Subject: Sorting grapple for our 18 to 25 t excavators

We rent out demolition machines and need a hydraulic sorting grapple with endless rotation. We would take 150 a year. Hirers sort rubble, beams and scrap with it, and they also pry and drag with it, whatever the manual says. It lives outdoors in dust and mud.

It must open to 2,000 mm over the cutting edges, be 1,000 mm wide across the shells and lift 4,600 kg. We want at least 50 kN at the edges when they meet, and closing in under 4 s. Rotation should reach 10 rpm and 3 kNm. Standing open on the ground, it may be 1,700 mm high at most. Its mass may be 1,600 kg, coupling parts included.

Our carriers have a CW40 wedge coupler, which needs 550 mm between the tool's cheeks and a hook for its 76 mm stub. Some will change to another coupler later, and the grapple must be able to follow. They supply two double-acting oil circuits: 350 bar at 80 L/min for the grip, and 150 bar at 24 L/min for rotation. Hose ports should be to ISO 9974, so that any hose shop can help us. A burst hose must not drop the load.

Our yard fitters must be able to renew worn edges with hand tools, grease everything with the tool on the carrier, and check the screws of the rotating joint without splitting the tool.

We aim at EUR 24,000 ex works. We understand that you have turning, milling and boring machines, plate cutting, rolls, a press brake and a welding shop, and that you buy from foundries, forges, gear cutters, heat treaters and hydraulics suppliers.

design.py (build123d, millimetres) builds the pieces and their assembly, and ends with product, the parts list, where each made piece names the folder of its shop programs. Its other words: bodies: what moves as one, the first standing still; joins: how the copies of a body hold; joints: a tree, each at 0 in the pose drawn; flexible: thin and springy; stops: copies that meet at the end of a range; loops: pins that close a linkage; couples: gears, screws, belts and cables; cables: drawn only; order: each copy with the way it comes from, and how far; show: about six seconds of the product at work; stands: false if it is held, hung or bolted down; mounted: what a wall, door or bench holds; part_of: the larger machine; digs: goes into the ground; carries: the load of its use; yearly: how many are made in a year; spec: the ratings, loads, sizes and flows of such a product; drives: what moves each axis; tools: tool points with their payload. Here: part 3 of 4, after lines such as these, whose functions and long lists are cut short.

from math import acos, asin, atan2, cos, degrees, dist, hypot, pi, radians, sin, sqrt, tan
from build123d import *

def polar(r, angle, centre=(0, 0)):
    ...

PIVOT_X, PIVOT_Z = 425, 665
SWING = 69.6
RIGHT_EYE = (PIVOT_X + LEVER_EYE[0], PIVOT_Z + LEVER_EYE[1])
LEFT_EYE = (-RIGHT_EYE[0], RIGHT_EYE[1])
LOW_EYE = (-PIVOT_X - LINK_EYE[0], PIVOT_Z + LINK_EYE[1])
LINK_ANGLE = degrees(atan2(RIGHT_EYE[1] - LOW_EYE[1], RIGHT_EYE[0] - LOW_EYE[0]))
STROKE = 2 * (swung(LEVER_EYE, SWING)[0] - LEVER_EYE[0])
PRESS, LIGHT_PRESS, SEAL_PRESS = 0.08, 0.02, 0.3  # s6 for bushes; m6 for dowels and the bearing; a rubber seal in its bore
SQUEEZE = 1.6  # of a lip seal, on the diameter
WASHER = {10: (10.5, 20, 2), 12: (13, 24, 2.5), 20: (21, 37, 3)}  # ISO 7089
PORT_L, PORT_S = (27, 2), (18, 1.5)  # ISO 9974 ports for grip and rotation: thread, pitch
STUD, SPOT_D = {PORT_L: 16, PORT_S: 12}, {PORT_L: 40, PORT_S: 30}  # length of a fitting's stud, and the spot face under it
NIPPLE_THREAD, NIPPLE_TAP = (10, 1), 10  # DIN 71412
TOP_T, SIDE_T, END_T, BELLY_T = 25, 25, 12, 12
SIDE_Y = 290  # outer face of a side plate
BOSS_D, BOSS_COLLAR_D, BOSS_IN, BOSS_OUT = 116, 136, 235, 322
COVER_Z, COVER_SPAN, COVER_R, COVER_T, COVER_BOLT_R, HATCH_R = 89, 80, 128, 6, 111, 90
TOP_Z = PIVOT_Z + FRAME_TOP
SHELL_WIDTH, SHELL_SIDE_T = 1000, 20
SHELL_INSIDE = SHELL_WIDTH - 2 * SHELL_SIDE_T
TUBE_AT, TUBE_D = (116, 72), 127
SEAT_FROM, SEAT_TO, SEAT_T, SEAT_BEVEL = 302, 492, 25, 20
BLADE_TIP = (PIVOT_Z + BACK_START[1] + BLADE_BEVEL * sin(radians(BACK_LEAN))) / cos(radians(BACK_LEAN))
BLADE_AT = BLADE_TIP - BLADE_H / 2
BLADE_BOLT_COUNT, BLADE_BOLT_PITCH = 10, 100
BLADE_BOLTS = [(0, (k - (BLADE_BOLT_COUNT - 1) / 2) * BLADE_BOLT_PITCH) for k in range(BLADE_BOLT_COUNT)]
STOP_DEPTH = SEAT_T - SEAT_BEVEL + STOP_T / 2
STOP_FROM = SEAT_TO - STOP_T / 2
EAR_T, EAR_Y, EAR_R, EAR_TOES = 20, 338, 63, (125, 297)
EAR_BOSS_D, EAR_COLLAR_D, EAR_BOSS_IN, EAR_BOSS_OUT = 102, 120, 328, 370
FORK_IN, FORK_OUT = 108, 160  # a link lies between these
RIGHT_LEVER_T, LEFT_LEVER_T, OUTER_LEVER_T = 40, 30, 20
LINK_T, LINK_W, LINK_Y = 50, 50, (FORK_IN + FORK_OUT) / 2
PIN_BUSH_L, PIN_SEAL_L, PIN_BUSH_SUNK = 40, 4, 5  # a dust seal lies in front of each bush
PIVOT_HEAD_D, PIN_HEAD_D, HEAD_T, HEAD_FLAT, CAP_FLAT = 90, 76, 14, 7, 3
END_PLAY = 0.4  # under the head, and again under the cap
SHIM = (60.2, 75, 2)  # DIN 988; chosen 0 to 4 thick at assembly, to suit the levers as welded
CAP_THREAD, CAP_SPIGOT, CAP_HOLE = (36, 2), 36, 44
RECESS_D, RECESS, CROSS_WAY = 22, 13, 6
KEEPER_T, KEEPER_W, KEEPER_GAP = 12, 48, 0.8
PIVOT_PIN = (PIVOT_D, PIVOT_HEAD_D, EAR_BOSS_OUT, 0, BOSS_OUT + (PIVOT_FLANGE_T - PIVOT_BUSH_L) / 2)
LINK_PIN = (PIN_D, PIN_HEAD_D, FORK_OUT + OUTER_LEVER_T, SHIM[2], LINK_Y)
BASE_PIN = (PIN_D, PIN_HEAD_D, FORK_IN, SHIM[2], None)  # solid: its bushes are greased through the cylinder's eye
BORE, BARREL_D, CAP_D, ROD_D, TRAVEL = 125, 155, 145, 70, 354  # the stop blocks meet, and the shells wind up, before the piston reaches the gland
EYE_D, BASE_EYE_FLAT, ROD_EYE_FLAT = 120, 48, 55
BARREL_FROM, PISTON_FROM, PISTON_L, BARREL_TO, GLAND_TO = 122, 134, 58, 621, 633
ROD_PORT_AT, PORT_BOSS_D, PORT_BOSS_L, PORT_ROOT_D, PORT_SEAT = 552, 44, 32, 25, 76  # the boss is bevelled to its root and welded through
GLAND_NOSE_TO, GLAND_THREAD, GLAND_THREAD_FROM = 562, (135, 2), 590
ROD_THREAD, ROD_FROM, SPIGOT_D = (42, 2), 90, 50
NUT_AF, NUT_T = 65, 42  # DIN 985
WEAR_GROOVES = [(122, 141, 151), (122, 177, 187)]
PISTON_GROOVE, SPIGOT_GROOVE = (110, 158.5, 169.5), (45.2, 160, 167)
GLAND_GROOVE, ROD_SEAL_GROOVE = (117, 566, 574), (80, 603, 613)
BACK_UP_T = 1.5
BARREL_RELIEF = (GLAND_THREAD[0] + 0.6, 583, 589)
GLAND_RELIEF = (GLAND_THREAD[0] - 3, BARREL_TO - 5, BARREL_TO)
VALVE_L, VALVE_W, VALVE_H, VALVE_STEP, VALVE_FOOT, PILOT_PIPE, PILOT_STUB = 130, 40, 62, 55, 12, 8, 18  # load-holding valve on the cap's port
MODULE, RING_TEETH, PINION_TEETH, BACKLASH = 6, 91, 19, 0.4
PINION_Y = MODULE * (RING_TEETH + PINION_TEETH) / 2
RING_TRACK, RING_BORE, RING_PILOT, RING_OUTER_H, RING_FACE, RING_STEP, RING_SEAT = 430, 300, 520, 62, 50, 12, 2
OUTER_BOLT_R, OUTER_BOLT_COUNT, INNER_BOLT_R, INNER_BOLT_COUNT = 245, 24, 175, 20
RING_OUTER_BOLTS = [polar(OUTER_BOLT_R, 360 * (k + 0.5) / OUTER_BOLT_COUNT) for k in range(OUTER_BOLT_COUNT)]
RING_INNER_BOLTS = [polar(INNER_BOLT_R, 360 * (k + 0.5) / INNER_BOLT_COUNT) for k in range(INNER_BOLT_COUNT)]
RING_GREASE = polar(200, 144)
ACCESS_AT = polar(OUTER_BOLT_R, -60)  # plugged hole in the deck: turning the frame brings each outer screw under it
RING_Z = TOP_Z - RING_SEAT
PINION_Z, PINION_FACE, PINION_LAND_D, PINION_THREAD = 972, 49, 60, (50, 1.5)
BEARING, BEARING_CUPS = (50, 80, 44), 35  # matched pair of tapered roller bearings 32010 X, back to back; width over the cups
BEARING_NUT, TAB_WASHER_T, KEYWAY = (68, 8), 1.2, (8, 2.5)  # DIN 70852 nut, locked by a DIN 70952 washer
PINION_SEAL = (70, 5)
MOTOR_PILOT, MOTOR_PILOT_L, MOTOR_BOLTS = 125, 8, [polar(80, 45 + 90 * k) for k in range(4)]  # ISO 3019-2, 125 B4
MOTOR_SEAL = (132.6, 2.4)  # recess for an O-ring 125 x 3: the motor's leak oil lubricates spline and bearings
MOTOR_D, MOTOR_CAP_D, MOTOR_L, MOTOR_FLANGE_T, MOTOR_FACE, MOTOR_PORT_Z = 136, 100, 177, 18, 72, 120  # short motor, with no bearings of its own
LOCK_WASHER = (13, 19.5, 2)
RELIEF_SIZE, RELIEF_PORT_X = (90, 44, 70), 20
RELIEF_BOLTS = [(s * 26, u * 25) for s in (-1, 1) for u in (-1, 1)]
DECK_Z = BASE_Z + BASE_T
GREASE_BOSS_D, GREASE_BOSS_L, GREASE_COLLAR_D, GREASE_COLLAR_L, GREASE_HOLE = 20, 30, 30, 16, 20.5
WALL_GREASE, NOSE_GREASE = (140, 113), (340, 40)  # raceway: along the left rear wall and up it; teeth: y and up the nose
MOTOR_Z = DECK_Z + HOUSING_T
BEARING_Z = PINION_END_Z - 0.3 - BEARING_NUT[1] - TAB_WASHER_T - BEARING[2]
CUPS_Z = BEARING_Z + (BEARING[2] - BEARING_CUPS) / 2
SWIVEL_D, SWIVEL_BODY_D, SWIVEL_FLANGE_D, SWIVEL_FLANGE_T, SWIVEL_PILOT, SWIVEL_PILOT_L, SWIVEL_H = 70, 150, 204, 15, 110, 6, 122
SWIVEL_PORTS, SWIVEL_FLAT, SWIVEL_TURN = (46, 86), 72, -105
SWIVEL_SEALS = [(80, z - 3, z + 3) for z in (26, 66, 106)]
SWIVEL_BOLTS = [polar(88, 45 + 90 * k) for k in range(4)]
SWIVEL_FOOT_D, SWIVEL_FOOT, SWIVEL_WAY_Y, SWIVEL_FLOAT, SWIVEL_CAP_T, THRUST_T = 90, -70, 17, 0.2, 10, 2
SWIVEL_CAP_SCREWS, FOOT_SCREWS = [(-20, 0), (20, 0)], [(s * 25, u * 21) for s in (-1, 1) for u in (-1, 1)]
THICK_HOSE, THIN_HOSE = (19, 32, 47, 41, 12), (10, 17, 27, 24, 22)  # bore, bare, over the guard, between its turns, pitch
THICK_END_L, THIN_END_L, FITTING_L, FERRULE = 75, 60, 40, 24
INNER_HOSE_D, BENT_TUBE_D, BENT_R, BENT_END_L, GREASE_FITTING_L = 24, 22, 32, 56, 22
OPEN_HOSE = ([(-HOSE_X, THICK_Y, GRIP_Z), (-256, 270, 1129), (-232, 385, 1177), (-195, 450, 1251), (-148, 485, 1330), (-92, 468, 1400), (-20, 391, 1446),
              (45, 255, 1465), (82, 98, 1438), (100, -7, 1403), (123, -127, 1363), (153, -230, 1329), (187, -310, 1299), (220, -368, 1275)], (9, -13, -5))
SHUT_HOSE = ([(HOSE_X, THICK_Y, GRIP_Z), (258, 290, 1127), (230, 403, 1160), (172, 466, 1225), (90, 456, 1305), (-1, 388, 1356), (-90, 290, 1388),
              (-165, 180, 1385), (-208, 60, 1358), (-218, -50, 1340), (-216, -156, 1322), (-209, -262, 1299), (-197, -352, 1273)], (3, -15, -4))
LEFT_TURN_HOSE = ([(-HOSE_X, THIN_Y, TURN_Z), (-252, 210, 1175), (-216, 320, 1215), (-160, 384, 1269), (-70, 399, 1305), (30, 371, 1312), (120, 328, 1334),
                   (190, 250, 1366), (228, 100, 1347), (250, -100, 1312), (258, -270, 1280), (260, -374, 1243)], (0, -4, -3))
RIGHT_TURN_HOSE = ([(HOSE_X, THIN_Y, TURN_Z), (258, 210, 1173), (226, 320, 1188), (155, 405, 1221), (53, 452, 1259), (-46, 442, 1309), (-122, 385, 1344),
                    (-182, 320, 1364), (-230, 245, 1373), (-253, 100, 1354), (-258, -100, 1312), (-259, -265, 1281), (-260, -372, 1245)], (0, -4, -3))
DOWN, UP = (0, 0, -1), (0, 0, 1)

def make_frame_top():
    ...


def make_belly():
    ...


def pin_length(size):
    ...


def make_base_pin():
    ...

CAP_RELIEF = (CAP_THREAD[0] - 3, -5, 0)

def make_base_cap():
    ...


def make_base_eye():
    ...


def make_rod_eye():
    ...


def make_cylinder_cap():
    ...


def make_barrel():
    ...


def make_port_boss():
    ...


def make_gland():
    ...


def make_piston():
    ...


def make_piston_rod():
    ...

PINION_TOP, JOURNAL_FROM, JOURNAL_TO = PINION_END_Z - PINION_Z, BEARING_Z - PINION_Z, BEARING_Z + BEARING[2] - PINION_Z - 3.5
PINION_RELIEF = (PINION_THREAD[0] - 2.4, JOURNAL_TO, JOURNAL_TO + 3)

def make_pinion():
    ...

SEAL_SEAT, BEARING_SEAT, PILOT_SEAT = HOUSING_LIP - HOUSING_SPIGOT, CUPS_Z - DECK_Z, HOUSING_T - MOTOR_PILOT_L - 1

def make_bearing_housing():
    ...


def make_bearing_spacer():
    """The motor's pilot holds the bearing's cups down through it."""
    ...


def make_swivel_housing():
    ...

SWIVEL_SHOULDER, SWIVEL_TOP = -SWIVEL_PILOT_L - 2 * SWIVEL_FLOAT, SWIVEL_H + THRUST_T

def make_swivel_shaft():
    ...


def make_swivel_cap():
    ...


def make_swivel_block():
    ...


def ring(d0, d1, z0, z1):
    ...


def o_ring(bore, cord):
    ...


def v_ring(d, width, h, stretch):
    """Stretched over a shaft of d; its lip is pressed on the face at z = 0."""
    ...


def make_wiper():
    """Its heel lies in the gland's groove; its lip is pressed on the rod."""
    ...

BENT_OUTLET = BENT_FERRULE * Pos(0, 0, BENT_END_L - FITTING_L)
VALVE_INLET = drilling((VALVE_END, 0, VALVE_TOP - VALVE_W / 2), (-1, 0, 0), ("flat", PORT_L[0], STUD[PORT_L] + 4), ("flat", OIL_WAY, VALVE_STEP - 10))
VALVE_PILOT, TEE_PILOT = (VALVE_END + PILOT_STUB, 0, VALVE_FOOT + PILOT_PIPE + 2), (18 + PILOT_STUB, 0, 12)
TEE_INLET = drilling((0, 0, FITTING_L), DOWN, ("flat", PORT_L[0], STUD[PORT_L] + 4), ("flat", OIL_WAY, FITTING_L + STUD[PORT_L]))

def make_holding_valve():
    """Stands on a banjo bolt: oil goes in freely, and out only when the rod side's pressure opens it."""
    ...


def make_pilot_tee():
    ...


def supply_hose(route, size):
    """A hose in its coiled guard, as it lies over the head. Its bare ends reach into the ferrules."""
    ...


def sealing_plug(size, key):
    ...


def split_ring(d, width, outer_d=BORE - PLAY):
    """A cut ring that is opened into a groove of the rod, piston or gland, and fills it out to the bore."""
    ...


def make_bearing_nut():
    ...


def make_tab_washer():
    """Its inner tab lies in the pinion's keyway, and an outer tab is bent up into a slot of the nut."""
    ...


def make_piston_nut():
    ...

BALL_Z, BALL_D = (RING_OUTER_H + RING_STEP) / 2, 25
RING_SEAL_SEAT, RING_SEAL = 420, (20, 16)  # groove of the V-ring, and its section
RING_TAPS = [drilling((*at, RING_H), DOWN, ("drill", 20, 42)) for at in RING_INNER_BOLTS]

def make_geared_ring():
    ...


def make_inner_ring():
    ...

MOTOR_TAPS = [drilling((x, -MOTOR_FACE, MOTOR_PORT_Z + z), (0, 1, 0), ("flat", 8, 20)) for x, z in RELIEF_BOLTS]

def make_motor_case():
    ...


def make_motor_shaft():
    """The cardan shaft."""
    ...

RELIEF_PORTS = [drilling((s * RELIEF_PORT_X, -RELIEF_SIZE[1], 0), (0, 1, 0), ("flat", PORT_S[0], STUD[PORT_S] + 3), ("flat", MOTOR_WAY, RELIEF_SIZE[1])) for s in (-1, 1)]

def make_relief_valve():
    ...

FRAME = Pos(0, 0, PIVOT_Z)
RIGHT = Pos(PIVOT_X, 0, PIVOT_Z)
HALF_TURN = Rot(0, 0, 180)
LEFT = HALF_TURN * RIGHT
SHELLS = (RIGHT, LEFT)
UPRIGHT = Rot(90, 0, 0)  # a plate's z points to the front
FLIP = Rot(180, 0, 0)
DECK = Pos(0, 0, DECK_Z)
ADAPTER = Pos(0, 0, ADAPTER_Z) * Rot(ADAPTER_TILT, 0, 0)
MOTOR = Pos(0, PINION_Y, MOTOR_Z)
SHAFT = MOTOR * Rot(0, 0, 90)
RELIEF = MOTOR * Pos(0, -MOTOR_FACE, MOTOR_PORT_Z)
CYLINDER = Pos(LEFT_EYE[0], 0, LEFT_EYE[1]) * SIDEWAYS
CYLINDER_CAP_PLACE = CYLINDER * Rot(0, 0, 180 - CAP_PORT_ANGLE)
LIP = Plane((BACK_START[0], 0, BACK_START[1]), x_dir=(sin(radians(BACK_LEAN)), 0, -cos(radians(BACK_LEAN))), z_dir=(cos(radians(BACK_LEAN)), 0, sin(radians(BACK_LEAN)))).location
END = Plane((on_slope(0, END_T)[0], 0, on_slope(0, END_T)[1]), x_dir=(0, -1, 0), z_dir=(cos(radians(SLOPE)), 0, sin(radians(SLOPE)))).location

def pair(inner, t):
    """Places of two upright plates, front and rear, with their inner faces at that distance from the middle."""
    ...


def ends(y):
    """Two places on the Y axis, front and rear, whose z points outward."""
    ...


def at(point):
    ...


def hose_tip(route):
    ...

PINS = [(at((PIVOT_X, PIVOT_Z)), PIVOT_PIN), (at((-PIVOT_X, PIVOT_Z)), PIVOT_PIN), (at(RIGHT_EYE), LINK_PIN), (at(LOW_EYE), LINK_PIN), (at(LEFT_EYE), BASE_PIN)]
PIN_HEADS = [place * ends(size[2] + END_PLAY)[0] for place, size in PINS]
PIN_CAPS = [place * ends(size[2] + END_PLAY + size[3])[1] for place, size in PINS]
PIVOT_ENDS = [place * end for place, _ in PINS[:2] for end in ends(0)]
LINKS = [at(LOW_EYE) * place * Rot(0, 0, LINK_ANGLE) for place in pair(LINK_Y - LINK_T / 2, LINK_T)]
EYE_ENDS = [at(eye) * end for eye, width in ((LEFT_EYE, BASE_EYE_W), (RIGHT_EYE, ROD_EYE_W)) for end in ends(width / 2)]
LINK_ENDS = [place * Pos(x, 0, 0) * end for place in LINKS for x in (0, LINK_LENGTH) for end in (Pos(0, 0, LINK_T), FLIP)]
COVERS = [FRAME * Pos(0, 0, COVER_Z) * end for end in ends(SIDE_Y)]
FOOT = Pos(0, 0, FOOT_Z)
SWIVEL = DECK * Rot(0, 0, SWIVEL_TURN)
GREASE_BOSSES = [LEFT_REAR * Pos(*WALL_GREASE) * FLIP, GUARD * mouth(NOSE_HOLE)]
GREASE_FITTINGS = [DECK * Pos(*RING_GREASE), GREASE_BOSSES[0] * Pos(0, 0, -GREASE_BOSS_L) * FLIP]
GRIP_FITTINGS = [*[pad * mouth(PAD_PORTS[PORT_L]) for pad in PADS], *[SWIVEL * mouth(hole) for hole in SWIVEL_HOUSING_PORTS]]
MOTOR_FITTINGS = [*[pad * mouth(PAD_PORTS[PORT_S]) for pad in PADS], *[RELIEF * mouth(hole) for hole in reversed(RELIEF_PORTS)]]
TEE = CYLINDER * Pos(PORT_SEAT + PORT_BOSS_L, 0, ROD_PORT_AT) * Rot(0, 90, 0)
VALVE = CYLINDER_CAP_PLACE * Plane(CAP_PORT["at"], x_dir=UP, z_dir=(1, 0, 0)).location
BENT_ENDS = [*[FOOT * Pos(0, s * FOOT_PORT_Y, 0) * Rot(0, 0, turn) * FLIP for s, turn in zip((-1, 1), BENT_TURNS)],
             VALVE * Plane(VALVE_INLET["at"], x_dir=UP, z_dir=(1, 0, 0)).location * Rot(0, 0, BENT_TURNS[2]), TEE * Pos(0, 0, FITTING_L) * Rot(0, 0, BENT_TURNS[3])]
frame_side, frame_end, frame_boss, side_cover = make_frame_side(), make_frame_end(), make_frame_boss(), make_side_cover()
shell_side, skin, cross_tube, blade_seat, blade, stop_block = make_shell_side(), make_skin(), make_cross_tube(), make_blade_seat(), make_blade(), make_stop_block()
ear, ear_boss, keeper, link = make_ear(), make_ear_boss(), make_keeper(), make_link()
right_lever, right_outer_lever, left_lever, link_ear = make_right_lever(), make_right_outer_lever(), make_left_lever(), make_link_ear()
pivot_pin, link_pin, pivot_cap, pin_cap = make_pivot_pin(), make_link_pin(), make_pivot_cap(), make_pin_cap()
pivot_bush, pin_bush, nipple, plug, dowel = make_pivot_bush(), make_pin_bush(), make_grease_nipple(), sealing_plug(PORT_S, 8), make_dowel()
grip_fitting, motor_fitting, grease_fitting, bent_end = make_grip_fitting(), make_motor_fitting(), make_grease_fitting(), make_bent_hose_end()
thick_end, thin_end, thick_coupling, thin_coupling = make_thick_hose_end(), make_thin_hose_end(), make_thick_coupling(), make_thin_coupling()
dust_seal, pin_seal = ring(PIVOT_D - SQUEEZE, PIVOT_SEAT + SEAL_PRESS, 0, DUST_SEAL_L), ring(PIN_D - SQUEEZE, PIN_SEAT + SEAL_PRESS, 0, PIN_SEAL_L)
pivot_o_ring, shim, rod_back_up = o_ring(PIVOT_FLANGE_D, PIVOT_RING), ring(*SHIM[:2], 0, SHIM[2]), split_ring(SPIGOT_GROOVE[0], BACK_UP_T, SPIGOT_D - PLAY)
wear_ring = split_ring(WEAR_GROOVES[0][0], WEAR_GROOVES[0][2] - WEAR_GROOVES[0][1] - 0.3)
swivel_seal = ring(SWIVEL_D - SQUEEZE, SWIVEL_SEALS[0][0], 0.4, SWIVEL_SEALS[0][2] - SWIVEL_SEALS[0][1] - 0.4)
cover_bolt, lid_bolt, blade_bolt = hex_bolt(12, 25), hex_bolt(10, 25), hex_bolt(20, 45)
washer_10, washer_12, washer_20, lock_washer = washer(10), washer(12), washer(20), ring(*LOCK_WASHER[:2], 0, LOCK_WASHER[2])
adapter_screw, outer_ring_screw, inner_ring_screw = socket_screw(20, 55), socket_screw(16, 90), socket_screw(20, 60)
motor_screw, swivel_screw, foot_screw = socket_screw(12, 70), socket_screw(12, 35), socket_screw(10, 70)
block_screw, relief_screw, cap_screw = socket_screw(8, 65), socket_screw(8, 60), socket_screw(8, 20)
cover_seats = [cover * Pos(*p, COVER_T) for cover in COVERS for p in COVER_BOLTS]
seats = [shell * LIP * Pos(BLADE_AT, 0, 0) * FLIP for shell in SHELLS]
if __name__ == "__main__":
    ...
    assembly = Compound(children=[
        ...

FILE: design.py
        supply_hose(RIGHT_TURN_HOSE, THIN_HOSE),  # Right turn hose-1
        supply_hose(LEFT_TURN_HOSE, THIN_HOSE),  # Left turn hose-1
        *[hose_tip(route) * thick_coupling for route in (SHUT_HOSE, OPEN_HOSE)],  # Thick coupling
        *[hose_tip(route) * thin_coupling for route in (RIGHT_TURN_HOSE, LEFT_TURN_HOSE)],  # Thin coupling
        *[place * grip_fitting for place in GRIP_FITTINGS],  # Grip fitting
        *[place * motor_fitting for place in MOTOR_FITTINGS],  # Motor fitting
        *[place * bent_end for place in BENT_ENDS],  # Bent hose end
        *[place * grease_fitting for place in GREASE_FITTINGS],  # Grease fitting
        Pos(0, 0, RING_Z) * make_inner_ring(),  # Inner ring-1
        Pos(0, 0, RING_Z) * Rot(0, 0, 90) * make_geared_ring(),  # Geared ring-1
        Pos(0, 0, RING_Z + RING_OUTER_H) * v_ring(RING_SEAL_SEAT, *RING_SEAL, stretch=1.01),  # Ring seal-1
        *[DECK * Pos(*p) * washer_20 for p in RING_INNER_BOLTS],  # Inner ring washer
        *[DECK * Pos(*p, WASHER[20][2]) * inner_ring_screw for p in RING_INNER_BOLTS],  # Inner ring screw
        DECK * Pos(*ACCESS_AT) * sealing_plug(PORT_L, 12),  # Access plug-1
        *[Pos(*p, RING_Z + RING_OUTER_H) * outer_ring_screw for p in RING_OUTER_BOLTS],  # Outer ring screw
        Pos(0, PINION_Y, DECK_Z) * make_bearing_housing(),  # Bearing housing-1
        Pos(0, PINION_Y, DECK_Z + SEAL_SEAT) * ring(PINION_LAND_D - SQUEEZE, PINION_SEAL[0] + SEAL_PRESS, 0, PINION_SEAL[1]),  # Pinion seal-1
        Pos(0, PINION_Y, CUPS_Z) * ring(BEARING[1] - 11, BEARING[1], 0, BEARING_CUPS),  # Bearing outer-1
        Pos(0, PINION_Y, BEARING_Z) * ring(BEARING[0], BEARING[1] - 11.2, 0, BEARING[2]),  # Bearing inner-1
        SHAFT * Pos(0, 0, BEARING_Z + BEARING[2] - MOTOR_Z) * make_tab_washer(),  # Tab washer-1
        SHAFT * Pos(0, 0, BEARING_Z + BEARING[2] + TAB_WASHER_T - MOTOR_Z) * make_bearing_nut(),  # Bearing nut-1
        Pos(0, PINION_Y, CUPS_Z + BEARING_CUPS) * make_bearing_spacer(),  # Bearing spacer-1
        MOTOR * Pos(0, 0, -MOTOR_SEAL[1] / 2) * o_ring(MOTOR_PILOT, 3),  # Motor O-ring-1
        MOTOR * make_motor_case(),  # Motor case-1
        SHAFT * make_motor_shaft(),  # Motor shaft-1
        SHAFT * Pos(0, 0, PINION_Z - MOTOR_Z) * make_pinion(),  # Pinion-1
        *[MOTOR * Pos(*p, MOTOR_FLANGE_T) * lock_washer for p in MOTOR_BOLTS],  # Motor washer
        *[MOTOR * Pos(*p, MOTOR_FLANGE_T + LOCK_WASHER[2]) * motor_screw for p in MOTOR_BOLTS],  # Motor screw
        RELIEF * make_relief_valve(),  # Relief valve-1
        *[RELIEF * Pos(x, -RELIEF_SIZE[1], z) * UPRIGHT * relief_screw for x, z in RELIEF_BOLTS],  # Relief screw
        SWIVEL * make_swivel_housing(),  # Swivel housing-1
        *[DECK * Pos(0, 0, groove[1]) * swivel_seal for groove in SWIVEL_SEALS],  # Swivel seal
        *[SWIVEL * Pos(*p, SWIVEL_FLANGE_T) * swivel_screw for p in SWIVEL_BOLTS],  # Swivel screw
        DECK * make_swivel_shaft(),  # Swivel shaft-1
        DECK * Pos(0, 0, -SWIVEL_PILOT_L) * FLIP * v_ring(SWIVEL_FOOT_D, 8, 11, stretch=1.025),  # Swivel V-ring-1
        DECK * ring(SWIVEL_D + 0.2, SWIVEL_FOOT_D, SWIVEL_H, SWIVEL_TOP),  # Thrust washer-1
        DECK * Pos(0, 0, SWIVEL_TOP) * make_swivel_cap(),  # Swivel cap-1
        *[DECK * Pos(*p, SWIVEL_TOP + SWIVEL_CAP_T) * cap_screw for p in SWIVEL_CAP_SCREWS],  # Swivel cap screw
        FOOT * make_swivel_block(),  # Swivel block-1
        *[FOOT * Pos(*p) * FLIP * foot_screw for p in FOOT_SCREWS],  # Swivel block screw
        Pos(0, 0, TOP_Z - TOP_T) * make_frame_top(),  # Frame top-1
        *[FRAME * place * frame_side for place in pair(SIDE_Y - SIDE_T, SIDE_T)],  # Frame side
        *[FRAME * turn * END * frame_end for turn in (Rot(0, 0, 0), HALF_TURN)],  # Frame end
        FRAME * UPRIGHT * make_belly(),  # Belly-1
        *[end * Pos(0, 0, SIDE_Y) * frame_boss for end in PIVOT_ENDS],  # Frame boss
        *[end * Pos(0, 0, BOSS_OUT) * pivot_bush for end in PIVOT_ENDS],  # Pivot bush
        *[end * Pos(0, 0, BOSS_IN + 2) * dust_seal for end in PIVOT_ENDS],  # Dust seal
        *[end * Pos(0, 0, (BOSS_OUT + EAR_BOSS_IN) / 2) * pivot_o_ring for end in PIVOT_ENDS],  # Pivot O-ring
        *[cover * side_cover for cover in COVERS],  # Side cover
        *[seat * washer_12 for seat in cover_seats],  # Cover washer
        *[seat * Pos(0, 0, WASHER[12][2]) * cover_bolt for seat in cover_seats],  # Cover bolt
        *[shell * at(TUBE_AT) * UPRIGHT * cross_tube for shell in SHELLS],  # Cross tube
        *[shell * UPRIGHT * skin for shell in SHELLS],  # Skin
        *[shell * place * shell_side for shell in SHELLS for place in pair(SHELL_INSIDE / 2, SHELL_SIDE_T)],  # Shell side
        *[seat * blade_seat for seat in seats],  # Blade seat
        *[shell * LIP * Pos(STOP_FROM, 0, -STOP_DEPTH) * stop_block for shell in SHELLS],  # Stop block
        *[shell * LIP * Pos(BLADE_AT, 0, 0) * blade for shell in SHELLS],  # Blade
        *[seat * Pos(*p, SEAT_T) * blade_bolt for seat in seats for p in BLADE_BOLTS],  # Blade bolt
        *[shell * place * ear for shell in SHELLS for place in pair(EAR_Y, EAR_T)],  # Ear
        *[shell * end * ear_boss for shell in SHELLS for end in ends(EAR_Y)],  # Ear boss

        *[RIGHT * place * right_lever for place in pair(FORK_IN - RIGHT_LEVER_T, RIGHT_LEVER_T)],  # Right lever
        *[RIGHT * place * right_outer_lever for place in pair(FORK_OUT, OUTER_LEVER_T)],  # Right outer lever
        *[LEFT * place * left_lever for place in pair(FORK_IN - LEFT_LEVER_T, LEFT_LEVER_T)],  # Left lever
        *[LEFT * place * link_ear for place in pair(FORK_OUT, OUTER_LEVER_T)],  # Link ear
        *[head * Pos(0, size[1] / 2 - HEAD_FLAT + KEEPER_GAP, -END_PLAY) * keeper for head, (_, size) in zip(PIN_HEADS, PINS)],  # Keeper
        *[head * pivot_pin for head in PIN_HEADS[:2]],  # Pivot pin
        *[head * link_pin for head in PIN_HEADS[2:4]],  # Link pin
        PIN_HEADS[4] * make_base_pin(),  # Base pin-1
        *[cap * pivot_cap for cap in PIN_CAPS[:2]],  # Pivot cap
        *[cap * pin_cap for cap in PIN_CAPS[2:4]],  # Pin cap
        PIN_CAPS[4] * make_base_cap(),  # Base cap-1
        *[cap * Pos(0, 0, -SHIM[2] - END_PLAY) * shim for cap in PIN_CAPS[2:]],  # Shim
        *[end * Pos(0, 0, HEAD_T - RECESS) * nipple for end in PIN_HEADS[:4] + PIN_CAPS[:4]],  # Grease nipple
        *[at(eye) * Pos(0, 0, EYE_D / 2) * nipple for eye in (RIGHT_EYE, LEFT_EYE)],  # Grease nipple
        *[place * Pos(0, 0, GREASE_COLLAR_L - RECESS) * nipple for place in GREASE_BOSSES],  # Grease nipple
        *[place * link for place in LINKS],  # Link
        *[end * Pos(0, 0, -PIN_BUSH_SUNK) * pin_bush for end in LINK_ENDS[::2] + EYE_ENDS],  # Pin bush
        *[end * Pos(0, 0, -(PIN_BUSH_SUNK + PIN_SEAL_L) / 2) * pin_seal for end in LINK_ENDS + EYE_ENDS],  # Pin seal
        at(LEFT_EYE) * UPRIGHT * make_base_eye(),  # Base eye-1
        CYLINDER_CAP_PLACE * make_cylinder_cap(),  # Cylinder cap-1
        CYLINDER * make_barrel(),  # Barrel-1
        CYLINDER * Pos(PORT_SEAT, 0, ROD_PORT_AT) * Rot(0, 90, 0) * make_port_boss(),  # Port boss-1
        VALVE * make_holding_valve(),  # Holding valve-1
        TEE * make_pilot_tee(),  # Pilot tee-1
        CYLINDER * make_gland(),  # Gland-1
        CYLINDER * Pos(0, 0, (sum(GLAND_GROOVE[1:]) - BACK_UP_T) / 2) * o_ring(116, 5),  # Gland O-ring-1
        CYLINDER * Pos(0, 0, GLAND_GROOVE[2] - BACK_UP_T) * split_ring(GLAND_GROOVE[0], BACK_UP_T),  # Back-up ring-1
        CYLINDER * ring(ROD_D - SQUEEZE, ROD_SEAL_GROOVE[0], ROD_SEAL_GROOVE[1] + 0.5, ROD_SEAL_GROOVE[2] - 0.5),  # Rod seal-1
        CYLINDER * make_wiper(),  # Wiper-1
        CYLINDER * make_piston_rod(),  # Piston rod-1
        at(RIGHT_EYE) * HALF_TURN * UPRIGHT * make_rod_eye(),  # Rod eye-1
        CYLINDER * make_piston(),  # Piston-1
        CYLINDER * Pos(0, 0, PISTON_FROM - NUT_T) * make_piston_nut(),  # Piston nut-1
        CYLINDER * Pos(0, 0, sum(SPIGOT_GROOVE[1:]) / 2) * o_ring(44.6, 3),  # Piston O-ring-1
        *[CYLINDER * Pos(0, 0, z) * rod_back_up for z in (SPIGOT_GROOVE[1], SPIGOT_GROOVE[2] - BACK_UP_T)],  # Piston back-up ring
        CYLINDER * ring(PISTON_GROOVE[0], BORE + 1.5 * SQUEEZE, PISTON_GROOVE[1] + 0.8, PISTON_GROOVE[2] - 0.8),  # Piston seal-1
        *[CYLINDER * Pos(0, 0, groove[1]) * wear_ring for groove in WEAR_GROOVES],  # Wear ring
    ])

# ================================================================ Product
S355, WEAR, C45, CRMO = "structural steel S355", "wear steel 450 HB", "steel C45", "alloy steel 42CrMo4"  # 42CrMo4 is bought quenched and tempered (+QT)
S690 = WEAR
BLACK, GREY, ZINC, YELLOW_ZINC = "#141517 paint", "#6c6e6f plastic", "zinc steel", "brass"


def copies(name, *numbers):
    """copies("Pin", 3) are Pin-1 to Pin-3; copies("Pin", 3, 4) are Pin-3 and Pin-4."""
    first, last = (1, *numbers)[-2:]
    return [f"{name}-{k}" for k in range(first, last + 1)]


def made(name, material=S355, finish=BLACK, *threads):
    return {name: {"folder": name.lower().replace(" ", "_"), "material": material, "finish": finish, **({"threads": list(threads)} if threads else {})}}


def bought(name, sold_as, finish, material="steel", grams=None, *threads):
    return {name: {"bought": sold_as, "finish": finish, "material": material, **({"grams": grams} if grams else {}), **({"threads": list(threads)} if threads else {})}}


def thread(male, size, start, end):
    return {"male": male, "d": size[0], "pitch": size[1], "from": start, "to": end}


def axial(male, size, z0, z1):
    return thread(male, size, [0, 0, z0], [0, 0, z1])


def taps(drillings, size, depth):
    return [thread(False, size, list(hole["at"]), [a + depth * w for a, w in zip(hole["at"], hole["along"])]) for hole in drillings]


def pin_thread(size):
    return axial(False, CAP_THREAD, -pin_length(size), CAP_SPIGOT + 4 - pin_length(size))


def joined(how, *pairs):
    return [[a, b, how] for a, b in pairs]


def put(what, way=None, travel=100, **more):
    step = {"put": [what] if isinstance(what, str) else list(what), **more}
    return {**step, "from": list(way), "travel": travel} if way else step


def group(name, *steps):
    return {"group": name, "steps": list(steps)}


def point(place, x=0, y=0, z=0):
    return [round(v, 2) for v in (place * Pos(x, y, z)).position]


def way(place, sign=1):
    return [round(sign * v, 5) for v in Plane(place).z_dir]


def leaving(body, fitting_place, sign=1):
    return [body, point(fitting_place, z=FITTING_L), way(fitting_place, sign)]


FRONT, REAR, PLUS_X, MINUS_X = (0, -1, 0), (0, 1, 0), (1, 0, 0), (-1, 0, 0)
TILTED_UP = way(ADAPTER)


def shell_plates(k):
    return [*copies(("Right lever", "Left lever")[k - 1], 2), *copies(("Right outer lever", "Link ear")[k - 1], 2), *copies("Ear", 2 * k - 1, 2 * k)]


SHELL_KEEPERS = ({"Keeper-1": "Ear boss-1", "Keeper-3": "Right outer lever-1"}, {"Keeper-2": "Ear boss-4", "Keeper-4": "Link ear-2", "Keeper-5": "Left lever-2"})


def shell_copies(k):
    return [f"Cross tube-{k}", f"Skin-{k}", f"Blade seat-{k}", f"Stop block-{k}", f"Blade-{k}", *copies("Shell side", 2 * k - 1, 2 * k), *copies("Ear boss", 2 * k - 1, 2 * k),
            *copies("Blade bolt", BLADE_BOLT_COUNT * (k - 1) + 1, BLADE_BOLT_COUNT * k), *shell_plates(k), *SHELL_KEEPERS[k - 1]]


def shell_welds(k):
    return joined("weld", (f"Skin-{k}", f"Cross tube-{k}"), (f"Skin-{k}", f"Blade seat-{k}"), (f"Stop block-{k}", f"Blade seat-{k}"),
                  *[(side, f"{other}-{k}") for side in copies("Shell side", 2 * k - 1, 2 * k) for other in ("Skin", "Cross tube", "Blade seat")],
                  *[(plate, f"Cross tube-{k}") for plate in shell_plates(k)], *[(f"Ear boss-{n}", f"Ear-{n}") for n in (2 * k - 1, 2 * k)], *SHELL_KEEPERS[k - 1].items())


def shell_steps(k):
    s = (1, -1)[k - 1]
    return group(("right shell", "left shell")[k - 1], put(f"Cross tube-{k}"), *[put(plate, (0, s * (-1) ** n, 0), SHELL_WIDTH / 2) for n, plate in enumerate(shell_plates(k), 1)],
                 put(f"Ear boss-{2 * k - 1}", (0, s, 0), 40), put(f"Ear boss-{2 * k}", (0, -s, 0), 40), put(SHELL_KEEPERS[k - 1], UP, 80),
                 put(f"Skin-{k}", (s, 0, 0)), put(f"Blade seat-{k}", DOWN), put(f"Stop block-{k}", DOWN),
                 put(f"Shell side-{2 * k - 1}", (0, -s, 0)), put(f"Shell side-{2 * k}", (0, s, 0)))


def blade_steps(k):
    return [put(f"Blade-{k}", way(SHELLS[k - 1] * LIP)), put(copies("Blade bolt", BLADE_BOLT_COUNT * (k - 1) + 1, BLADE_BOLT_COUNT * k), way(SHELLS[k - 1] * LIP, -1), 60)]


def pin_steps(pin, cap, n):
    """The n-th pin: the lever pins take a shim, and all but the base pin two nipples."""
    return [put(pin, FRONT, pin_length(PINS[n - 1][1]) + 10), *[put(f"Shim-{n - 2}", REAR, 10)] * (n > 2), put(cap, REAR, CAP_SPIGOT + 5),
            *[put(f"Grease nipple-{n}", FRONT, 20), put(f"Grease nipple-{n + 4}", REAR, 20)] * (n < 5)]


def bush_steps(bushes, seals):
    """Bushes and their dust seals, pressed in from the front and from the rear by turns."""
    return [put(name, (FRONT, REAR)[k % 2], 60) for names in (bushes, seals) for k, name in enumerate(names)]


def through_hatch(name, side, *moves):
    """The way of a small piece out through a side hatch; without moves, from the end of the right lever pin."""
    moves = moves or ([0, side * (CAP_SPIGOT + 5), 0], [-RIGHT_EYE[0], 0, PIVOT_Z + COVER_Z - RIGHT_EYE[1]])
    return put(name, path=[*moves, [0, side * 200, 0]])


def hose(d, *through, finish="black rubber"):
    return {"d": d, "finish": finish, "through": [list(p) for p in through]}


def pipe(d, r, *corners):
    """A steel pipe in the head, bent to the radius r at each corner."""
    points = [Vector(p) for p in corners]
    through = [(points[0], points[1] - points[0])]
    for a, b, c in zip(points, points[1:], points[2:]):
        coming, going = (b - a).normalized(), (c - b).normalized()
        half = radians(coming.get_angle(going)) / 2
        inward = (going - coming * going.dot(coming)).normalized()
        bend = [(b + coming * r * (sin(t) - tan(half)) + inward * r * (1 - cos(t)), coming * cos(t) + inward * sin(t)) for t in (half * k / 2 for k in range(5))]
        through += [place for place in bend if (place[0] - through[-1][0]).length > d / 4]
    through.append((points[-1], points[-1] - points[-2]))
    return hose(d, *[("head", point(Pos(p)), way(Plane(p, z_dir=along).location)) for p, along in through], finish=ZINC)


def oil(bar, inlet, outlet):
    return {"of": "hydraulic oil", "bar": bar, "in": point(inlet, z=FITTING_L - 4), "out": point(outlet, z=FITTING_L - 4)}


GRIP_BAR, GRIP_FLOW, TURN_BAR, TURN_FLOW, RELIEF_BAR, DISPLACEMENT = 350, 80, 150, 24, 170, 410  # bar, L/min, cm3
PISTON_AREA = pi * BORE ** 2 / 4
GRIP_FORCE = round(PISTON_AREA * GRIP_BAR / 10, -3)
RATIO = RING_TEETH / PINION_TEETH
TORQUE_A_BAR = DISPLACEMENT / (20 * pi) * 0.85 * RATIO * 0.95
PAYLOAD = 4600
CAP_SCREW, STUD_L, STUD_S = axial(True, CAP_THREAD, CAP_RELIEF[1], -CAP_SPIGOT), axial(True, PORT_L, 0, -STUD[PORT_L]), axial(True, PORT_S, 0, -STUD[PORT_S])
MOTOR_SOLD_AS = "hydraulic orbital motor, short type, 410 cm3, 180 bar, flange 125, cardan spline 16T 12/24"
BEARING_SOLD_AS = "matched pair of tapered roller bearings 32010 X, back to back, 50 x 80 x 44"
RING_SOLD_AS = "slewing ring, four-point ball, track 430, external gear m6 z91, teeth induction-hardened to 50 HRC"
THICK_SOLD_AS, THIN_SOLD_AS = "compact spiral hydraulic hose DN19, 420 bar, least bend radius 120, in a coil guard", "hydraulic hose DN10 2SC, 330 bar, least bend radius 90, in spiral wrap"

product = {
    "name": "Rotating sorting grapple",
    "yearly": 150,
    "pieces": {
        **made("Head base"), **made("Ring guard"), **made("Guard nose", "mild steel S235"), **made("Nose floor", "mild steel S235"), **made("Lock block"),
        **made("Front wall"), **made("Rear wall"), **made("Left rear wall"), **made("Grease boss"),
        **made("Right port pad"), **made("Left port pad"), **made("Hood lug"), **made("Head flange"), **made("Hood", "mild steel S235"), **made("Hood lid", "mild steel S235"),
        **made("Adapter plate"), **made("Cheek", WEAR), **made("Wedge pad"), **made("Top cover"), **made("Type plate", "aluminium 5052-H32", "aluminium"),
        **made("Right port block", C45), **made("Left port block", C45),
        **made("Bearing housing", C45, "blackened steel"), **made("Bearing spacer", S355, "steel"),
        **made("Pinion", "case-hardening steel 16MnCr5", "steel", axial(True, PINION_THREAD, PINION_TOP, PINION_RELIEF[2])),
        **made("Swivel housing", "ductile iron", BLACK), **made("Swivel shaft", CRMO, "chrome"), **made("Swivel cap", S355, ZINC), **made("Swivel block", C45, ZINC),
        **made("Frame top"), **made("Frame side"), **made("Frame end"), **made("Belly", WEAR), **made("Frame boss"), **made("Side cover"),
        **made("Cross tube", S690), **made("Skin", WEAR), **made("Shell side", WEAR), **made("Blade seat", WEAR), **made("Stop block", WEAR), **made("Blade", WEAR),
        **made("Ear", S690), **made("Right lever", S690), **made("Right outer lever", S690), **made("Left lever", S690), **made("Link ear", S690), **made("Link", CRMO),
        **made("Ear boss"), **made("Keeper"),
        **made("Pivot pin", CRMO, BLACK, pin_thread(PIVOT_PIN)), **made("Link pin", CRMO, BLACK, pin_thread(LINK_PIN)), **made("Base pin", CRMO, BLACK, pin_thread(BASE_PIN)),
        **made("Pivot cap", C45, BLACK, CAP_SCREW), **made("Pin cap", C45, BLACK, CAP_SCREW), **made("Base cap", C45, BLACK, CAP_SCREW),
        **made("Base eye"), **made("Rod eye"), **made("Cylinder cap"), **made("Port boss"), **made("Barrel", S355, BLACK, axial(False, GLAND_THREAD, BARREL_TO, BARREL_RELIEF[2])),
        **made("Gland", "ductile iron", BLACK, axial(True, GLAND_THREAD, GLAND_RELIEF[1], GLAND_THREAD_FROM)), **made("Piston", CRMO, "steel"), **made("Piston rod", CRMO, "chrome"),
        **bought("Inner ring", RING_SOLD_AS, "steel", "steel", 40000, *taps(RING_TAPS, (20, 2.5), 40)), **bought("Geared ring", RING_SOLD_AS, "steel", "steel", 35000),
        **bought("Motor case", MOTOR_SOLD_AS, BLACK, "cast iron", 17000, *taps(MOTOR_TAPS, (8, 1.25), 20)), **bought("Motor shaft", MOTOR_SOLD_AS, "steel", "steel", 800),
        **bought("Relief valve", "dual crossover relief valve 170 bar 40 L/min, flanged", ZINC, "steel", 2000, *taps(RELIEF_PORTS, PORT_S, STUD[PORT_S] + 3)),
        **bought("Bearing outer", BEARING_SOLD_AS, "steel", "steel", 300), **bought("Bearing inner", BEARING_SOLD_AS, "steel", "steel", 500),
        **bought("Bearing nut", "slotted round nut DIN 70852 M50 x 1.5", "blackened steel", "steel", None, axial(False, PINION_THREAD, 0, BEARING_NUT[1])),
        **bought("Tab washer", "tab lock washer DIN 70952 A 50", "steel"), **bought("Pinion seal", "rotary pressure seal 60 x 70 x 5, 100 bar", "black rubber", "rubber NBR"),
        **bought("Motor washer", "wedge-lock washer pair M12, 13 x 19.5 x 2", ZINC), **bought("Thrust washer", "thrust washer 70 x 90 x 2", "bronze", "bronze"),
        **bought("Pivot bush", "flanged manganese bronze bush 70 x 80 x 80 with grease grooves", "bronze", "bronze"),
        **bought("Pin bush", "hardened steel bush 60 x 70 x 40 with grease grooves, 58 HRC", "blackened steel"),
        **bought("Pin seal", "pin dust seal 60 x 70 x 4", "black rubber", "rubber NBR"), **bought("Shim", "shim washer DIN 988 60 x 75 x 2", "steel"),
        **bought("Piston nut", "self-locking nut DIN 985 M42 x 2", "blackened steel", "steel", None, axial(False, ROD_THREAD, 0, NUT_T)),
        **bought("Dust seal", "pin dust seal 70 x 80 x 8", "black rubber", "rubber NBR"), **bought("Ring seal", "V-ring 420", "black rubber", "rubber NBR"),
        **bought("Swivel V-ring", "V-ring 90", "black rubber", "rubber NBR"), **bought("Swivel seal", "rotary seal 70 x 80 x 5, 400 bar", "blue plastic", "TPU"),
        **bought("Rod seal", "rod seal 70 x 80 x 9, 400 bar", "blue plastic", "TPU"), **bought("Wiper", "wiper seal 70 x 78 x 5", "blue plastic", "TPU"),
        **bought("Piston seal", "piston seal 125 x 110 x 9, 400 bar", "blue plastic", "TPU"),
        "Wear ring": {"bought": "guide strip 9.7 x 1.5, bronze-filled PTFE", "finish": "brown plastic", "material": "PTFE", "flexible": True},
        "Back-up ring": {"bought": "split back-up ring 117 x 125 x 1.5", "finish": "white plastic", "material": "PTFE", "flexible": True},
        "Piston back-up ring": {"bought": "split back-up ring 45.2 x 50 x 1.5", "finish": "white plastic", "material": "PTFE", "flexible": True},
        "Gland O-ring": {"bought": "ORING 116x5", "material": "rubber NBR"}, "Piston O-ring": {"bought": "ORING 44.6x3", "material": "rubber NBR"},
        "Port O-ring": {"bought": "ORING 18x3", "material": "rubber NBR"}, "Motor O-ring": {"bought": "ORING 125x3", "material": "rubber NBR"},
        "Pivot O-ring": {"bought": "ORING 100x7", "material": "rubber NBR"},
        **bought("Grease nipple", "grease nipple DIN 71412 A M10 x 1", ZINC, "steel", None, axial(True, NIPPLE_THREAD, 0, -6)),
        **bought("Grease fitting", "straight pipe fitting 6LL M10 x 1", ZINC, "steel", None, axial(True, NIPPLE_THREAD, 0, -8)),
        **bought("Plug", "sealing plug ISO 9974 M18 x 1.5", BLACK, "steel", None, STUD_S), **bought("Access plug", "sealing plug ISO 9974 M27 x 2", ZINC, "steel", None, STUD_L),
        **bought("Grip fitting", "straight hydraulic fitting 20S M27 x 2", ZINC, "steel", None, STUD_L),
        **bought("Bent hose end", "crimped hose fitting DN16, bent 90 degrees, on a straight fitting 20S M27 x 2", ZINC, "steel", None, STUD_L),
        **bought("Holding valve", "load-holding valve, banjo M27 x 2, 150 L/min, set to 380 bar, pilot 8:1", ZINC, "steel", None, STUD_L, *taps([VALVE_INLET], PORT_L, STUD[PORT_L] + 4)),
        **bought("Pilot tee", "adjustable hydraulic tee fitting M27 x 2, male and female, branch 8S", ZINC, "steel", None, STUD_L, *taps([TEE_INLET], PORT_L, STUD[PORT_L] + 4)),
        **bought("Motor fitting", "straight hydraulic fitting 12L M18 x 1.5", ZINC, "steel", None, STUD_S),
        **bought("Thick hose end", "crimped hose fitting 20S M27 x 2", ZINC, "steel", None, STUD_L),
        **bought("Thin hose end", "crimped hose fitting 12L M18 x 1.5", ZINC, "steel", None, STUD_S),
        **bought("Thick coupling", "hydraulic screw coupling DN19, 400 bar", YELLOW_ZINC), **bought("Thin coupling", "hydraulic quick coupling DN10, 250 bar", ZINC),
        **bought("Shut hose", THICK_SOLD_AS, GREY, "rubber NBR", 3300),
        **bought("Open hose", THICK_SOLD_AS, GREY, "rubber NBR", 3400),
        **bought("Right turn hose", THIN_SOLD_AS, "#2c2d2f plastic", "rubber NBR", 900),
        **bought("Left turn hose", THIN_SOLD_AS, "#2c2d2f plastic", "rubber NBR", 900),
        "Dowel": {"bought": "ISO2338 12x40"},
        "Adapter screw": {"bought": "ISO4762 M20x55 10.9", "finish": BLACK}, "Adapter washer": {"bought": "ISO7089 M20", "finish": BLACK},
        "Lid bolt": {"bought": "ISO4017 M10x25", "finish": ZINC}, "Lid washer": {"bought": "ISO7089 M10", "finish": ZINC},
        "Cover bolt": {"bought": "ISO4017 M12x25", "finish": ZINC}, "Cover washer": {"bought": "ISO7089 M12", "finish": ZINC},
        "Blade bolt": {"bought": "ISO4017 M20x45", "finish": BLACK}, "Block screw": {"bought": "ISO4762 M8x65 12.9", "finish": BLACK},
        "Inner ring screw": {"bought": "ISO4762 M20x60 10.9"}, "Inner ring washer": {"bought": "ISO7089 M20"}, "Outer ring screw": {"bought": "ISO4762 M16x90 12.9"},
        "Motor screw": {"bought": "ISO4762 M12x70 10.9"}, "Relief screw": {"bought": "ISO4762 M8x60"},
        "Swivel screw": {"bought": "ISO4762 M12x35"}, "Swivel cap screw": {"bought": "ISO4762 M8x20"}, "Swivel block screw": {"bought": "ISO4762 M10x70 10.9"},
    },
    "bodies": {
        "head": ["Head base-1"],
        "frame": ["Frame top-1", *copies("Frame side", 2), *copies("Frame end", 2), "Belly-1", *copies("Frame boss", 4), *copies("Pivot bush", 4), *copies("Dust seal", 4), *copies("Pivot O-ring", 4),
                  *copies("Side cover", 2), *copies("Cover washer", 12), *copies("Cover bolt", 12), "Geared ring-1", *copies("Outer ring screw", OUTER_BOLT_COUNT),
                  "Swivel shaft-1", "Swivel V-ring-1", "Swivel cap-1", *copies("Swivel cap screw", 2), "Swivel block-1", *copies("Swivel block screw", 4), *copies("Dowel", 3, 4),
                  *copies("Plug", 5, 6), *copies("Port O-ring", 5, 6), *copies("Bent hose end", 2)],
        "pinion": ["Pinion-1", "Motor shaft-1", "Tab washer-1", "Bearing nut-1", "Bearing inner-1"],
        "right shell": [*shell_copies(1), "Pivot pin-1", "Pivot cap-1", "Link pin-1", "Pin cap-1", "Shim-1", *[f"Grease nipple-{n}" for n in (1, 3, 5, 7)]],
        "left shell": [*shell_copies(2), "Pivot pin-2", "Pivot cap-2", "Link pin-2", "Pin cap-2", "Base pin-1", "Base cap-1", *copies("Shim", 2, 3), *[f"Grease nipple-{n}" for n in (2, 4, 6, 8)]],
        "front link": ["Link-1", *copies("Pin bush", 2), *copies("Pin seal", 4)],
        "rear link": ["Link-2", *copies("Pin bush", 3, 4), *copies("Pin seal", 5, 8)],
        "barrel": ["Barrel-1", "Cylinder cap-1", "Base eye-1", *copies("Pin bush", 5, 6), *copies("Pin seal", 9, 10), "Grease nipple-10", "Port boss-1", "Pilot tee-1", "Holding valve-1",
                   *copies("Bent hose end", 3, 4), "Gland-1", "Gland O-ring-1", "Back-up ring-1", "Rod seal-1", "Wiper-1"],
        "rod": ["Piston rod-1", "Rod eye-1", *copies("Pin bush", 7, 8), *copies("Pin seal", 11, 12), "Grease nipple-9", "Piston-1", "Piston nut-1", "Piston O-ring-1",
                *copies("Piston back-up ring", 2), "Piston seal-1", *copies("Wear ring", 2)],
    },
    # All welds are MAG: fillets, but groove welds on the cylinder, and groove welds under a fillet at the cross tubes' ends and the inner levers' saddles.
    # These levers are welded through before the outer ones go on. Welds on the cross tubes take a wire of 690 MPa, and their toes are ground.
    # Locking compound goes on the pin caps, the gland and every screw that has no wedge-lock washer; it has no join of its own
    "joins": [
        *joined("weld", *[(name, "Head base-1") for name in ("Ring guard-1", "Guard nose-1", "Lock block-1", *copies("Hood lug", 2))],
                *[(wall, plate) for wall in ("Front wall-1", "Right port pad-1", "Left port pad-1", "Rear wall-1", "Left rear wall-1") for plate in ("Head base-1", "Head flange-1")],
                ("Guard nose-1", "Ring guard-1"), ("Lock block-1", "Ring guard-1"), ("Front wall-1", "Right port pad-1"), ("Front wall-1", "Left port pad-1"),
                ("Rear wall-1", "Right port pad-1"), ("Left rear wall-1", "Left port pad-1"), ("Hood lid-1", "Hood-1"),
                ("Nose floor-1", "Guard nose-1"), ("Grease boss-1", "Left rear wall-1"), ("Grease boss-2", "Guard nose-1"),
                *[(f"Cheek-{k}", other) for k in (1, 2) for other in ("Adapter plate-1", f"Wedge pad-{k}")]),
        *joined("weld", *[(side, other) for side in copies("Frame side", 2) for other in ("Frame top-1", "Belly-1", *copies("Frame end", 2))],
                *[(end, "Frame top-1") for end in copies("Frame end", 2)], *[(f"Frame boss-{k}", f"Frame side-{2 - k % 2}") for k in range(1, 5)]),
        *shell_welds(1), *shell_welds(2),
        *joined("weld", ("Base eye-1", "Cylinder cap-1"), ("Cylinder cap-1", "Barrel-1"), ("Port boss-1", "Barrel-1"), ("Rod eye-1", "Piston rod-1")),
        *joined("press", *[(f"{name}-{k}", f"Frame boss-{k}") for name in ("Pivot bush", "Dust seal") for k in range(1, 5)],
                *zip(copies("Pin bush", 8), [seat for seat in ("Link-1", "Link-2", "Base eye-1", "Rod eye-1") for _ in range(2)]),
                *zip(copies("Pin seal", 12), ["Link-1"] * 4 + ["Link-2"] * 4 + ["Base eye-1"] * 2 + ["Rod eye-1"] * 2),
                *zip(copies("Dowel", 4), ["Head flange-1"] * 2 + ["Swivel shaft-1"] * 2), ("Bearing inner-1", "Pinion-1"), ("Pinion seal-1", "Bearing housing-1"),
                ("Swivel V-ring-1", "Swivel shaft-1"), ("Gland O-ring-1", "Gland-1")),  # these two are stretched on by hand and grip by their own tension
        *joined("crimp", *zip(("Shut hose-1", "Open hose-1", "Right turn hose-1", "Left turn hose-1") * 2,
                              [f"{name}-{k}" for name in ("Thick hose end", "Thin hose end", "Thick coupling", "Thin coupling") for k in (1, 2)])),
        ["Type plate-1", "Cheek-2", "glue"],
    ],
    "joints": [
        {"name": "rotation", "type": "hinge", "on": "head", "moves": "frame", "at": [0, 0, RING_Z + BALL_Z], "axis": [0, 0, 1]},
        {"name": "pinion", "type": "hinge", "on": "head", "moves": "pinion", "at": [0, PINION_Y, BEARING_Z], "axis": [0, 0, 1]},
        {"name": "right shell", "type": "hinge", "on": "frame", "moves": "right shell", "at": [PIVOT_X, 0, PIVOT_Z], "axis": [0, 1, 0], "range": [0, SWING]},
        {"name": "left shell", "type": "hinge", "on": "frame", "moves": "left shell", "at": [-PIVOT_X, 0, PIVOT_Z], "axis": [0, -1, 0], "range": [0, SWING]},
        *[{"name": name, "type": "hinge", "on": "right shell", "moves": name, "at": [RIGHT_EYE[0], s * LINK_Y, RIGHT_EYE[1]], "axis": [0, 1, 0]} for name, s in (("front link", -1), ("rear link", 1))],
        {"name": "barrel", "type": "hinge", "on": "left shell", "moves": "barrel", "at": [LEFT_EYE[0], 0, LEFT_EYE[1]], "axis": [0, 1, 0]},
        {"name": "grip", "type": "slide", "on": "barrel", "moves": "rod", "at": point(CYLINDER, z=BARREL_TO), "axis": [1, 0, 0], "range": [0, round(STROKE, 1)]},
    ],
    "loops": [
        *[{"between": [name, "left shell"], "at": [LOW_EYE[0], s * LINK_Y, LOW_EYE[1]], "axis": [0, 1, 0]} for name, s in (("front link", -1), ("rear link", 1))],
        {"between": ["rod", "right shell"], "at": [RIGHT_EYE[0], 0, RIGHT_EYE[1]], "axis": [0, 1, 0]},
    ],
    "stops": [{"joint": "grip", "at": 0, "between": ["Piston-1", "Cylinder cap-1"]}, {"joint": "grip", "at": round(STROKE, 1), "between": copies("Stop block", 2)}],
    "couples": [{"follows": "pinion", "drive": "rotation", "ratio": -RATIO, "between": ["Pinion-1", "Geared ring-1"]}],
    "drives": [
        {"joint": "rotation", "by": ["Motor case-1", "Motor shaft-1"], "rated": round(TURN_BAR * TORQUE_A_BAR, -2), "peak": round(RELIEF_BAR * TORQUE_A_BAR, -2),
         "speed": round(TURN_FLOW * 1000 / DISPLACEMENT * 0.95 / RATIO * 6), "brake": True},  # no friction brake: the trapped oil holds it, up to the relief valve's setting
        {"joint": "grip", "by": ["Barrel-1", "Piston rod-1"], "rated": GRIP_FORCE, "peak": GRIP_FORCE, "speed": round(GRIP_FLOW * 1e6 / 60 / PISTON_AREA)},  # shutting; it opens with 295 kN and half as fast again
    ],
    "tools": [{"on": f"Blade-{k}", "at": point(shell * LIP, BLADE_TIP), "payload_kg": PAYLOAD / 2} for k, shell in enumerate(SHELLS, 1)],
    # There are no electrics. The carrier supplies two double-acting oil circuits, and its valves and pilot lock stop both drives.
    # Grip, 350 bar and 80 L/min: shut and open hose, port blocks, two pipes 20 x 2.5 of E355+N, swivel, bottom block and two DN16 hoses; the front one feeds the cap end
    # through the holding valve (380 bar), the rear one the rod end through the tee, whose pilot pipe opens that valve. A burst hose drops no load.
    # Opening drives 117 L/min out of the cap end; the valve and the oil ways of 16 are sized for that.
    # Rotation, 150 bar and 24 L/min: right and left turn hose, port blocks, two steel pipes 12 x 1.5, crossover relief valve (170 bar), motor.
    # A pipe of 6 takes grease from the nipple in the left rear wall to the raceway; the nipple in the nose feeds the teeth.
    "cables": [
        *[pipe(20, 65, *[point(GRIP_FITTINGS[k], z=z) for z in (FITTING_L, 105.5)], (s * 96, -s * 208, DECK_Z + SWIVEL_PORTS[k]), *[point(GRIP_FITTINGS[k + 2], z=z) for z in (143, FITTING_L)])
          for k, s in ((0, 1), (1, -1))],
        *[pipe(12, 42, *[point(MOTOR_FITTINGS[k], z=z) for z in (FITTING_L, 85)], *[point(MOTOR_FITTINGS[k + 2], z=z) for z in (85, FITTING_L)]) for k in (0, 1)],
        pipe(6, 21, point(GREASE_FITTINGS[0], z=GREASE_FITTING_L), (*RING_GREASE, DECK_Z + WALL_GREASE[1]), *[point(GREASE_FITTINGS[1], z=z) for z in (66, GREASE_FITTING_L)]),
        hose(INNER_HOSE_D, leaving("frame", BENT_ENDS[0] * BENT_OUTLET), ("frame", [251, -196, 780], [0.39, -0.4, -0.83]), ("frame", [198, -252, 598], [-0.82, -0.05, -0.57]),
             ("frame", [97, -245, 569], [-0.98, 0.19, 0.03]), ("barrel", [1, -216, 603], [-0.76, 0.33, 0.56]), leaving("barrel", BENT_ENDS[2] * BENT_OUTLET, -1)),
        hose(INNER_HOSE_D, leaving("frame", BENT_ENDS[1] * BENT_OUTLET), ("frame", [-146, 166, 849], [-0.65, 0.49, -0.58]), ("frame", [-178, 203, 787], [-0.12, 0.43, -0.9]),
             ("frame", [-165, 231, 714], [0.43, 0.25, -0.87]), ("frame", [-114, 243, 655], [0.81, 0.07, -0.59]), leaving("barrel", BENT_ENDS[3] * BENT_OUTLET, -1)),
        hose(PILOT_PIPE, ("barrel", point(VALVE, *VALVE_PILOT), PLUS_X),
             *[("barrel", point(CYLINDER, *polar(r, angle), z), [1, *polar(0.9, angle + 90)]) for r, angle, z in ((89, 190, 300), (90, 260, 380), (95, 325, 450))],
             ("barrel", point(TEE, *TEE_PILOT), PLUS_X), finish=ZINC),
    ],
    # The supply hoses are crimped to their fittings on the bench, then screwed on and laid over the head
    # Pipes and inner hoses go on before the top and side covers. To change the motor, take off adapter, hood and relief valve; head and frame stay together.
    "order": [
        group("frame", put("Frame side-1"), put("Frame side-2", REAR), put("Frame boss-1", FRONT), put("Frame boss-3", FRONT), put(["Frame boss-2", "Frame boss-4"], REAR),
              put("Frame end-1", way(END)), put("Frame end-2", way(HALF_TURN * END)), put("Frame top-1", UP), put("Belly-1", DOWN)),
        group("barrel", put("Barrel-1"), put("Cylinder cap-1", MINUS_X), put("Base eye-1", MINUS_X), put("Port boss-1", REAR)),
        group("rod", put("Piston rod-1"), put("Rod eye-1", PLUS_X)),
        group("gland", put("Gland-1"), put(["Rod seal-1", "Wiper-1"], in_place="opened"), put("Gland O-ring-1", in_place="opened"), put("Back-up ring-1", in_place="opened")),
        group("piston", put("Piston-1"), put(["Piston seal-1", *copies("Wear ring", 2)], in_place="opened")),
        group("rod set", put("@rod"), *bush_steps(copies("Pin bush", 7, 8), copies("Pin seal", 11, 12)), put("Grease nipple-9", UP, 20), put("@gland", MINUS_X, 600),
              put("Piston O-ring-1", in_place="opened"), put(copies("Piston back-up ring", 2), in_place="opened"), put("@piston", MINUS_X, 110), put("Piston nut-1", MINUS_X, 45)),
        group("cylinder", put("@barrel"), *bush_steps(copies("Pin bush", 5, 6), copies("Pin seal", 9, 10)), put("Grease nipple-10", UP, 20), put("@rod set", PLUS_X, 560),
              put("Pilot tee-1", REAR, 30), put("Holding valve-1", way(VALVE), 30)),
        *[group(name, put(f"Link-{k}"), *bush_steps(copies("Pin bush", 2 * k - 1, 2 * k), copies("Pin seal", 4 * k - 3, 4 * k))) for k, name in ((1, "front link"), (2, "rear link"))],
        shell_steps(1), shell_steps(2),
        group("left set", put("@left shell"), put("@cylinder", PLUS_X, 200), *pin_steps("Base pin-1", "Base cap-1", 5)),
        group("head", put("Head base-1"), put("Ring guard-1", DOWN), put("Guard nose-1", DOWN), put("Nose floor-1", DOWN), put("Lock block-1", DOWN), put("Front wall-1", UP),
              put(["Right port pad-1", "Left port pad-1"], UP), put(["Rear wall-1", "Left rear wall-1"], UP), put(copies("Hood lug", 2), UP), put("Head flange-1", UP),
              *[put(f"Grease boss-{k}", way(boss), 40) for k, boss in enumerate(GREASE_BOSSES, 1)]),
        group("adapter", put("Adapter plate-1"), put(copies("Cheek", 2), TILTED_UP), put("Wedge pad-1", PLUS_X), put("Wedge pad-2", MINUS_X)),
        group("hood", put("Hood-1"), put("Hood lid-1", UP)),
        group("swivel", put("Swivel housing-1"), put(copies("Swivel seal", 3), in_place="opened"), put("Swivel shaft-1", DOWN, 130), put("Swivel V-ring-1", in_place="opened"),
              put("Thrust washer-1", UP, 10), put("Swivel cap-1", UP), put(copies("Swivel cap screw", 2), UP, 30), put(copies("Dowel", 3, 4), DOWN, 30),
              *[put(f"Grip fitting-{k + 1}", way(GRIP_FITTINGS[k]), 30) for k in (2, 3)]),
        group("swivel block", put("Swivel block-1"), put("Plug-5", FRONT, 30), put("Plug-6", REAR, 30), put(copies("Port O-ring", 5, 6), UP, 10)),
        group("head set", put("@head"), put("@swivel", UP, 350), put(copies("Swivel screw", 4), UP, 40), put("@swivel block", DOWN), put(copies("Swivel block screw", 4), DOWN, 80),
              *[put(f"Grease nipple-{k}", way(boss), 20) for k, boss in enumerate(GREASE_BOSSES, 11)]),
        group("pinion", put("Bearing housing-1"), put("Pinion seal-1", UP, 80), put(["Bearing outer-1", "Bearing inner-1"], UP, 70), put("Pinion-1", DOWN, 70),
              put("Tab washer-1", UP, 20), put("Bearing nut-1", UP, 20), put("Bearing spacer-1", UP, 30), put("Motor O-ring-1", UP, 10)),
        group("relief valve", put("Relief valve-1"), put(copies("Port O-ring", 7, 8), REAR, 10)),
        put("@frame"),
        put(["Dust seal-1", "Dust seal-3"], REAR, 20), put(["Dust seal-2", "Dust seal-4"], FRONT, 20), put(["Pivot bush-1", "Pivot bush-3"], FRONT), put(["Pivot bush-2", "Pivot bush-4"], REAR),
        put(["Pivot O-ring-1", "Pivot O-ring-3"], FRONT, 20), put(["Pivot O-ring-2", "Pivot O-ring-4"], REAR, 20),

        put(["@front link", "@rear link"], (-cos(radians(LINK_ANGLE)), 0, -sin(radians(LINK_ANGLE))), 900),
        put("@left set", MINUS_X, 900), *pin_steps("Pivot pin-2", "Pivot cap-2", 2), *pin_steps("Link pin-2", "Pin cap-2", 4),
        put("@right shell", PLUS_X, 300), *pin_steps("Pivot pin-1", "Pivot cap-1", 1),
        put("Link pin-1", FRONT, pin_length(LINK_PIN) + 10),  # this pin, its shim, cap and nipples go in with the shells swung shut, when the eyes stand outside the frame
        through_hatch("Shim-1", 1), through_hatch("Pin cap-1", 1), through_hatch("Grease nipple-3", -1), through_hatch("Grease nipple-7", 1),
        through_hatch("Bent hose end-3", -1, [25, 0, 0], [0, -75, 0], [80, 0, -70]), through_hatch("Bent hose end-4", 1, [0, 20, 0], [-150, 0, -20]),
        *blade_steps(1), *blade_steps(2),
        put(["Geared ring-1", "Inner ring-1"], UP), put(copies("Outer ring screw", OUTER_BOLT_COUNT), UP), put("Ring seal-1", in_place="opened"),
        put("@head set", UP, 200), put(copies("Inner ring washer", INNER_BOLT_COUNT), UP, 320), put(copies("Inner ring screw", INNER_BOLT_COUNT), UP, 320), put("Access plug-1", UP, 250),
        *[through_hatch(f"Bent hose end-{k}", s, [0, 0, -35], [0, s * 100, 0], [0, 0, -115]) for k, s in ((1, -1), (2, 1))],
        *[put([f"Grip fitting-{k}", f"Motor fitting-{k}"], path=[[s * 50, 0, 0], [0, 0, 250]]) for k, s in ((1, -1), (2, 1))],
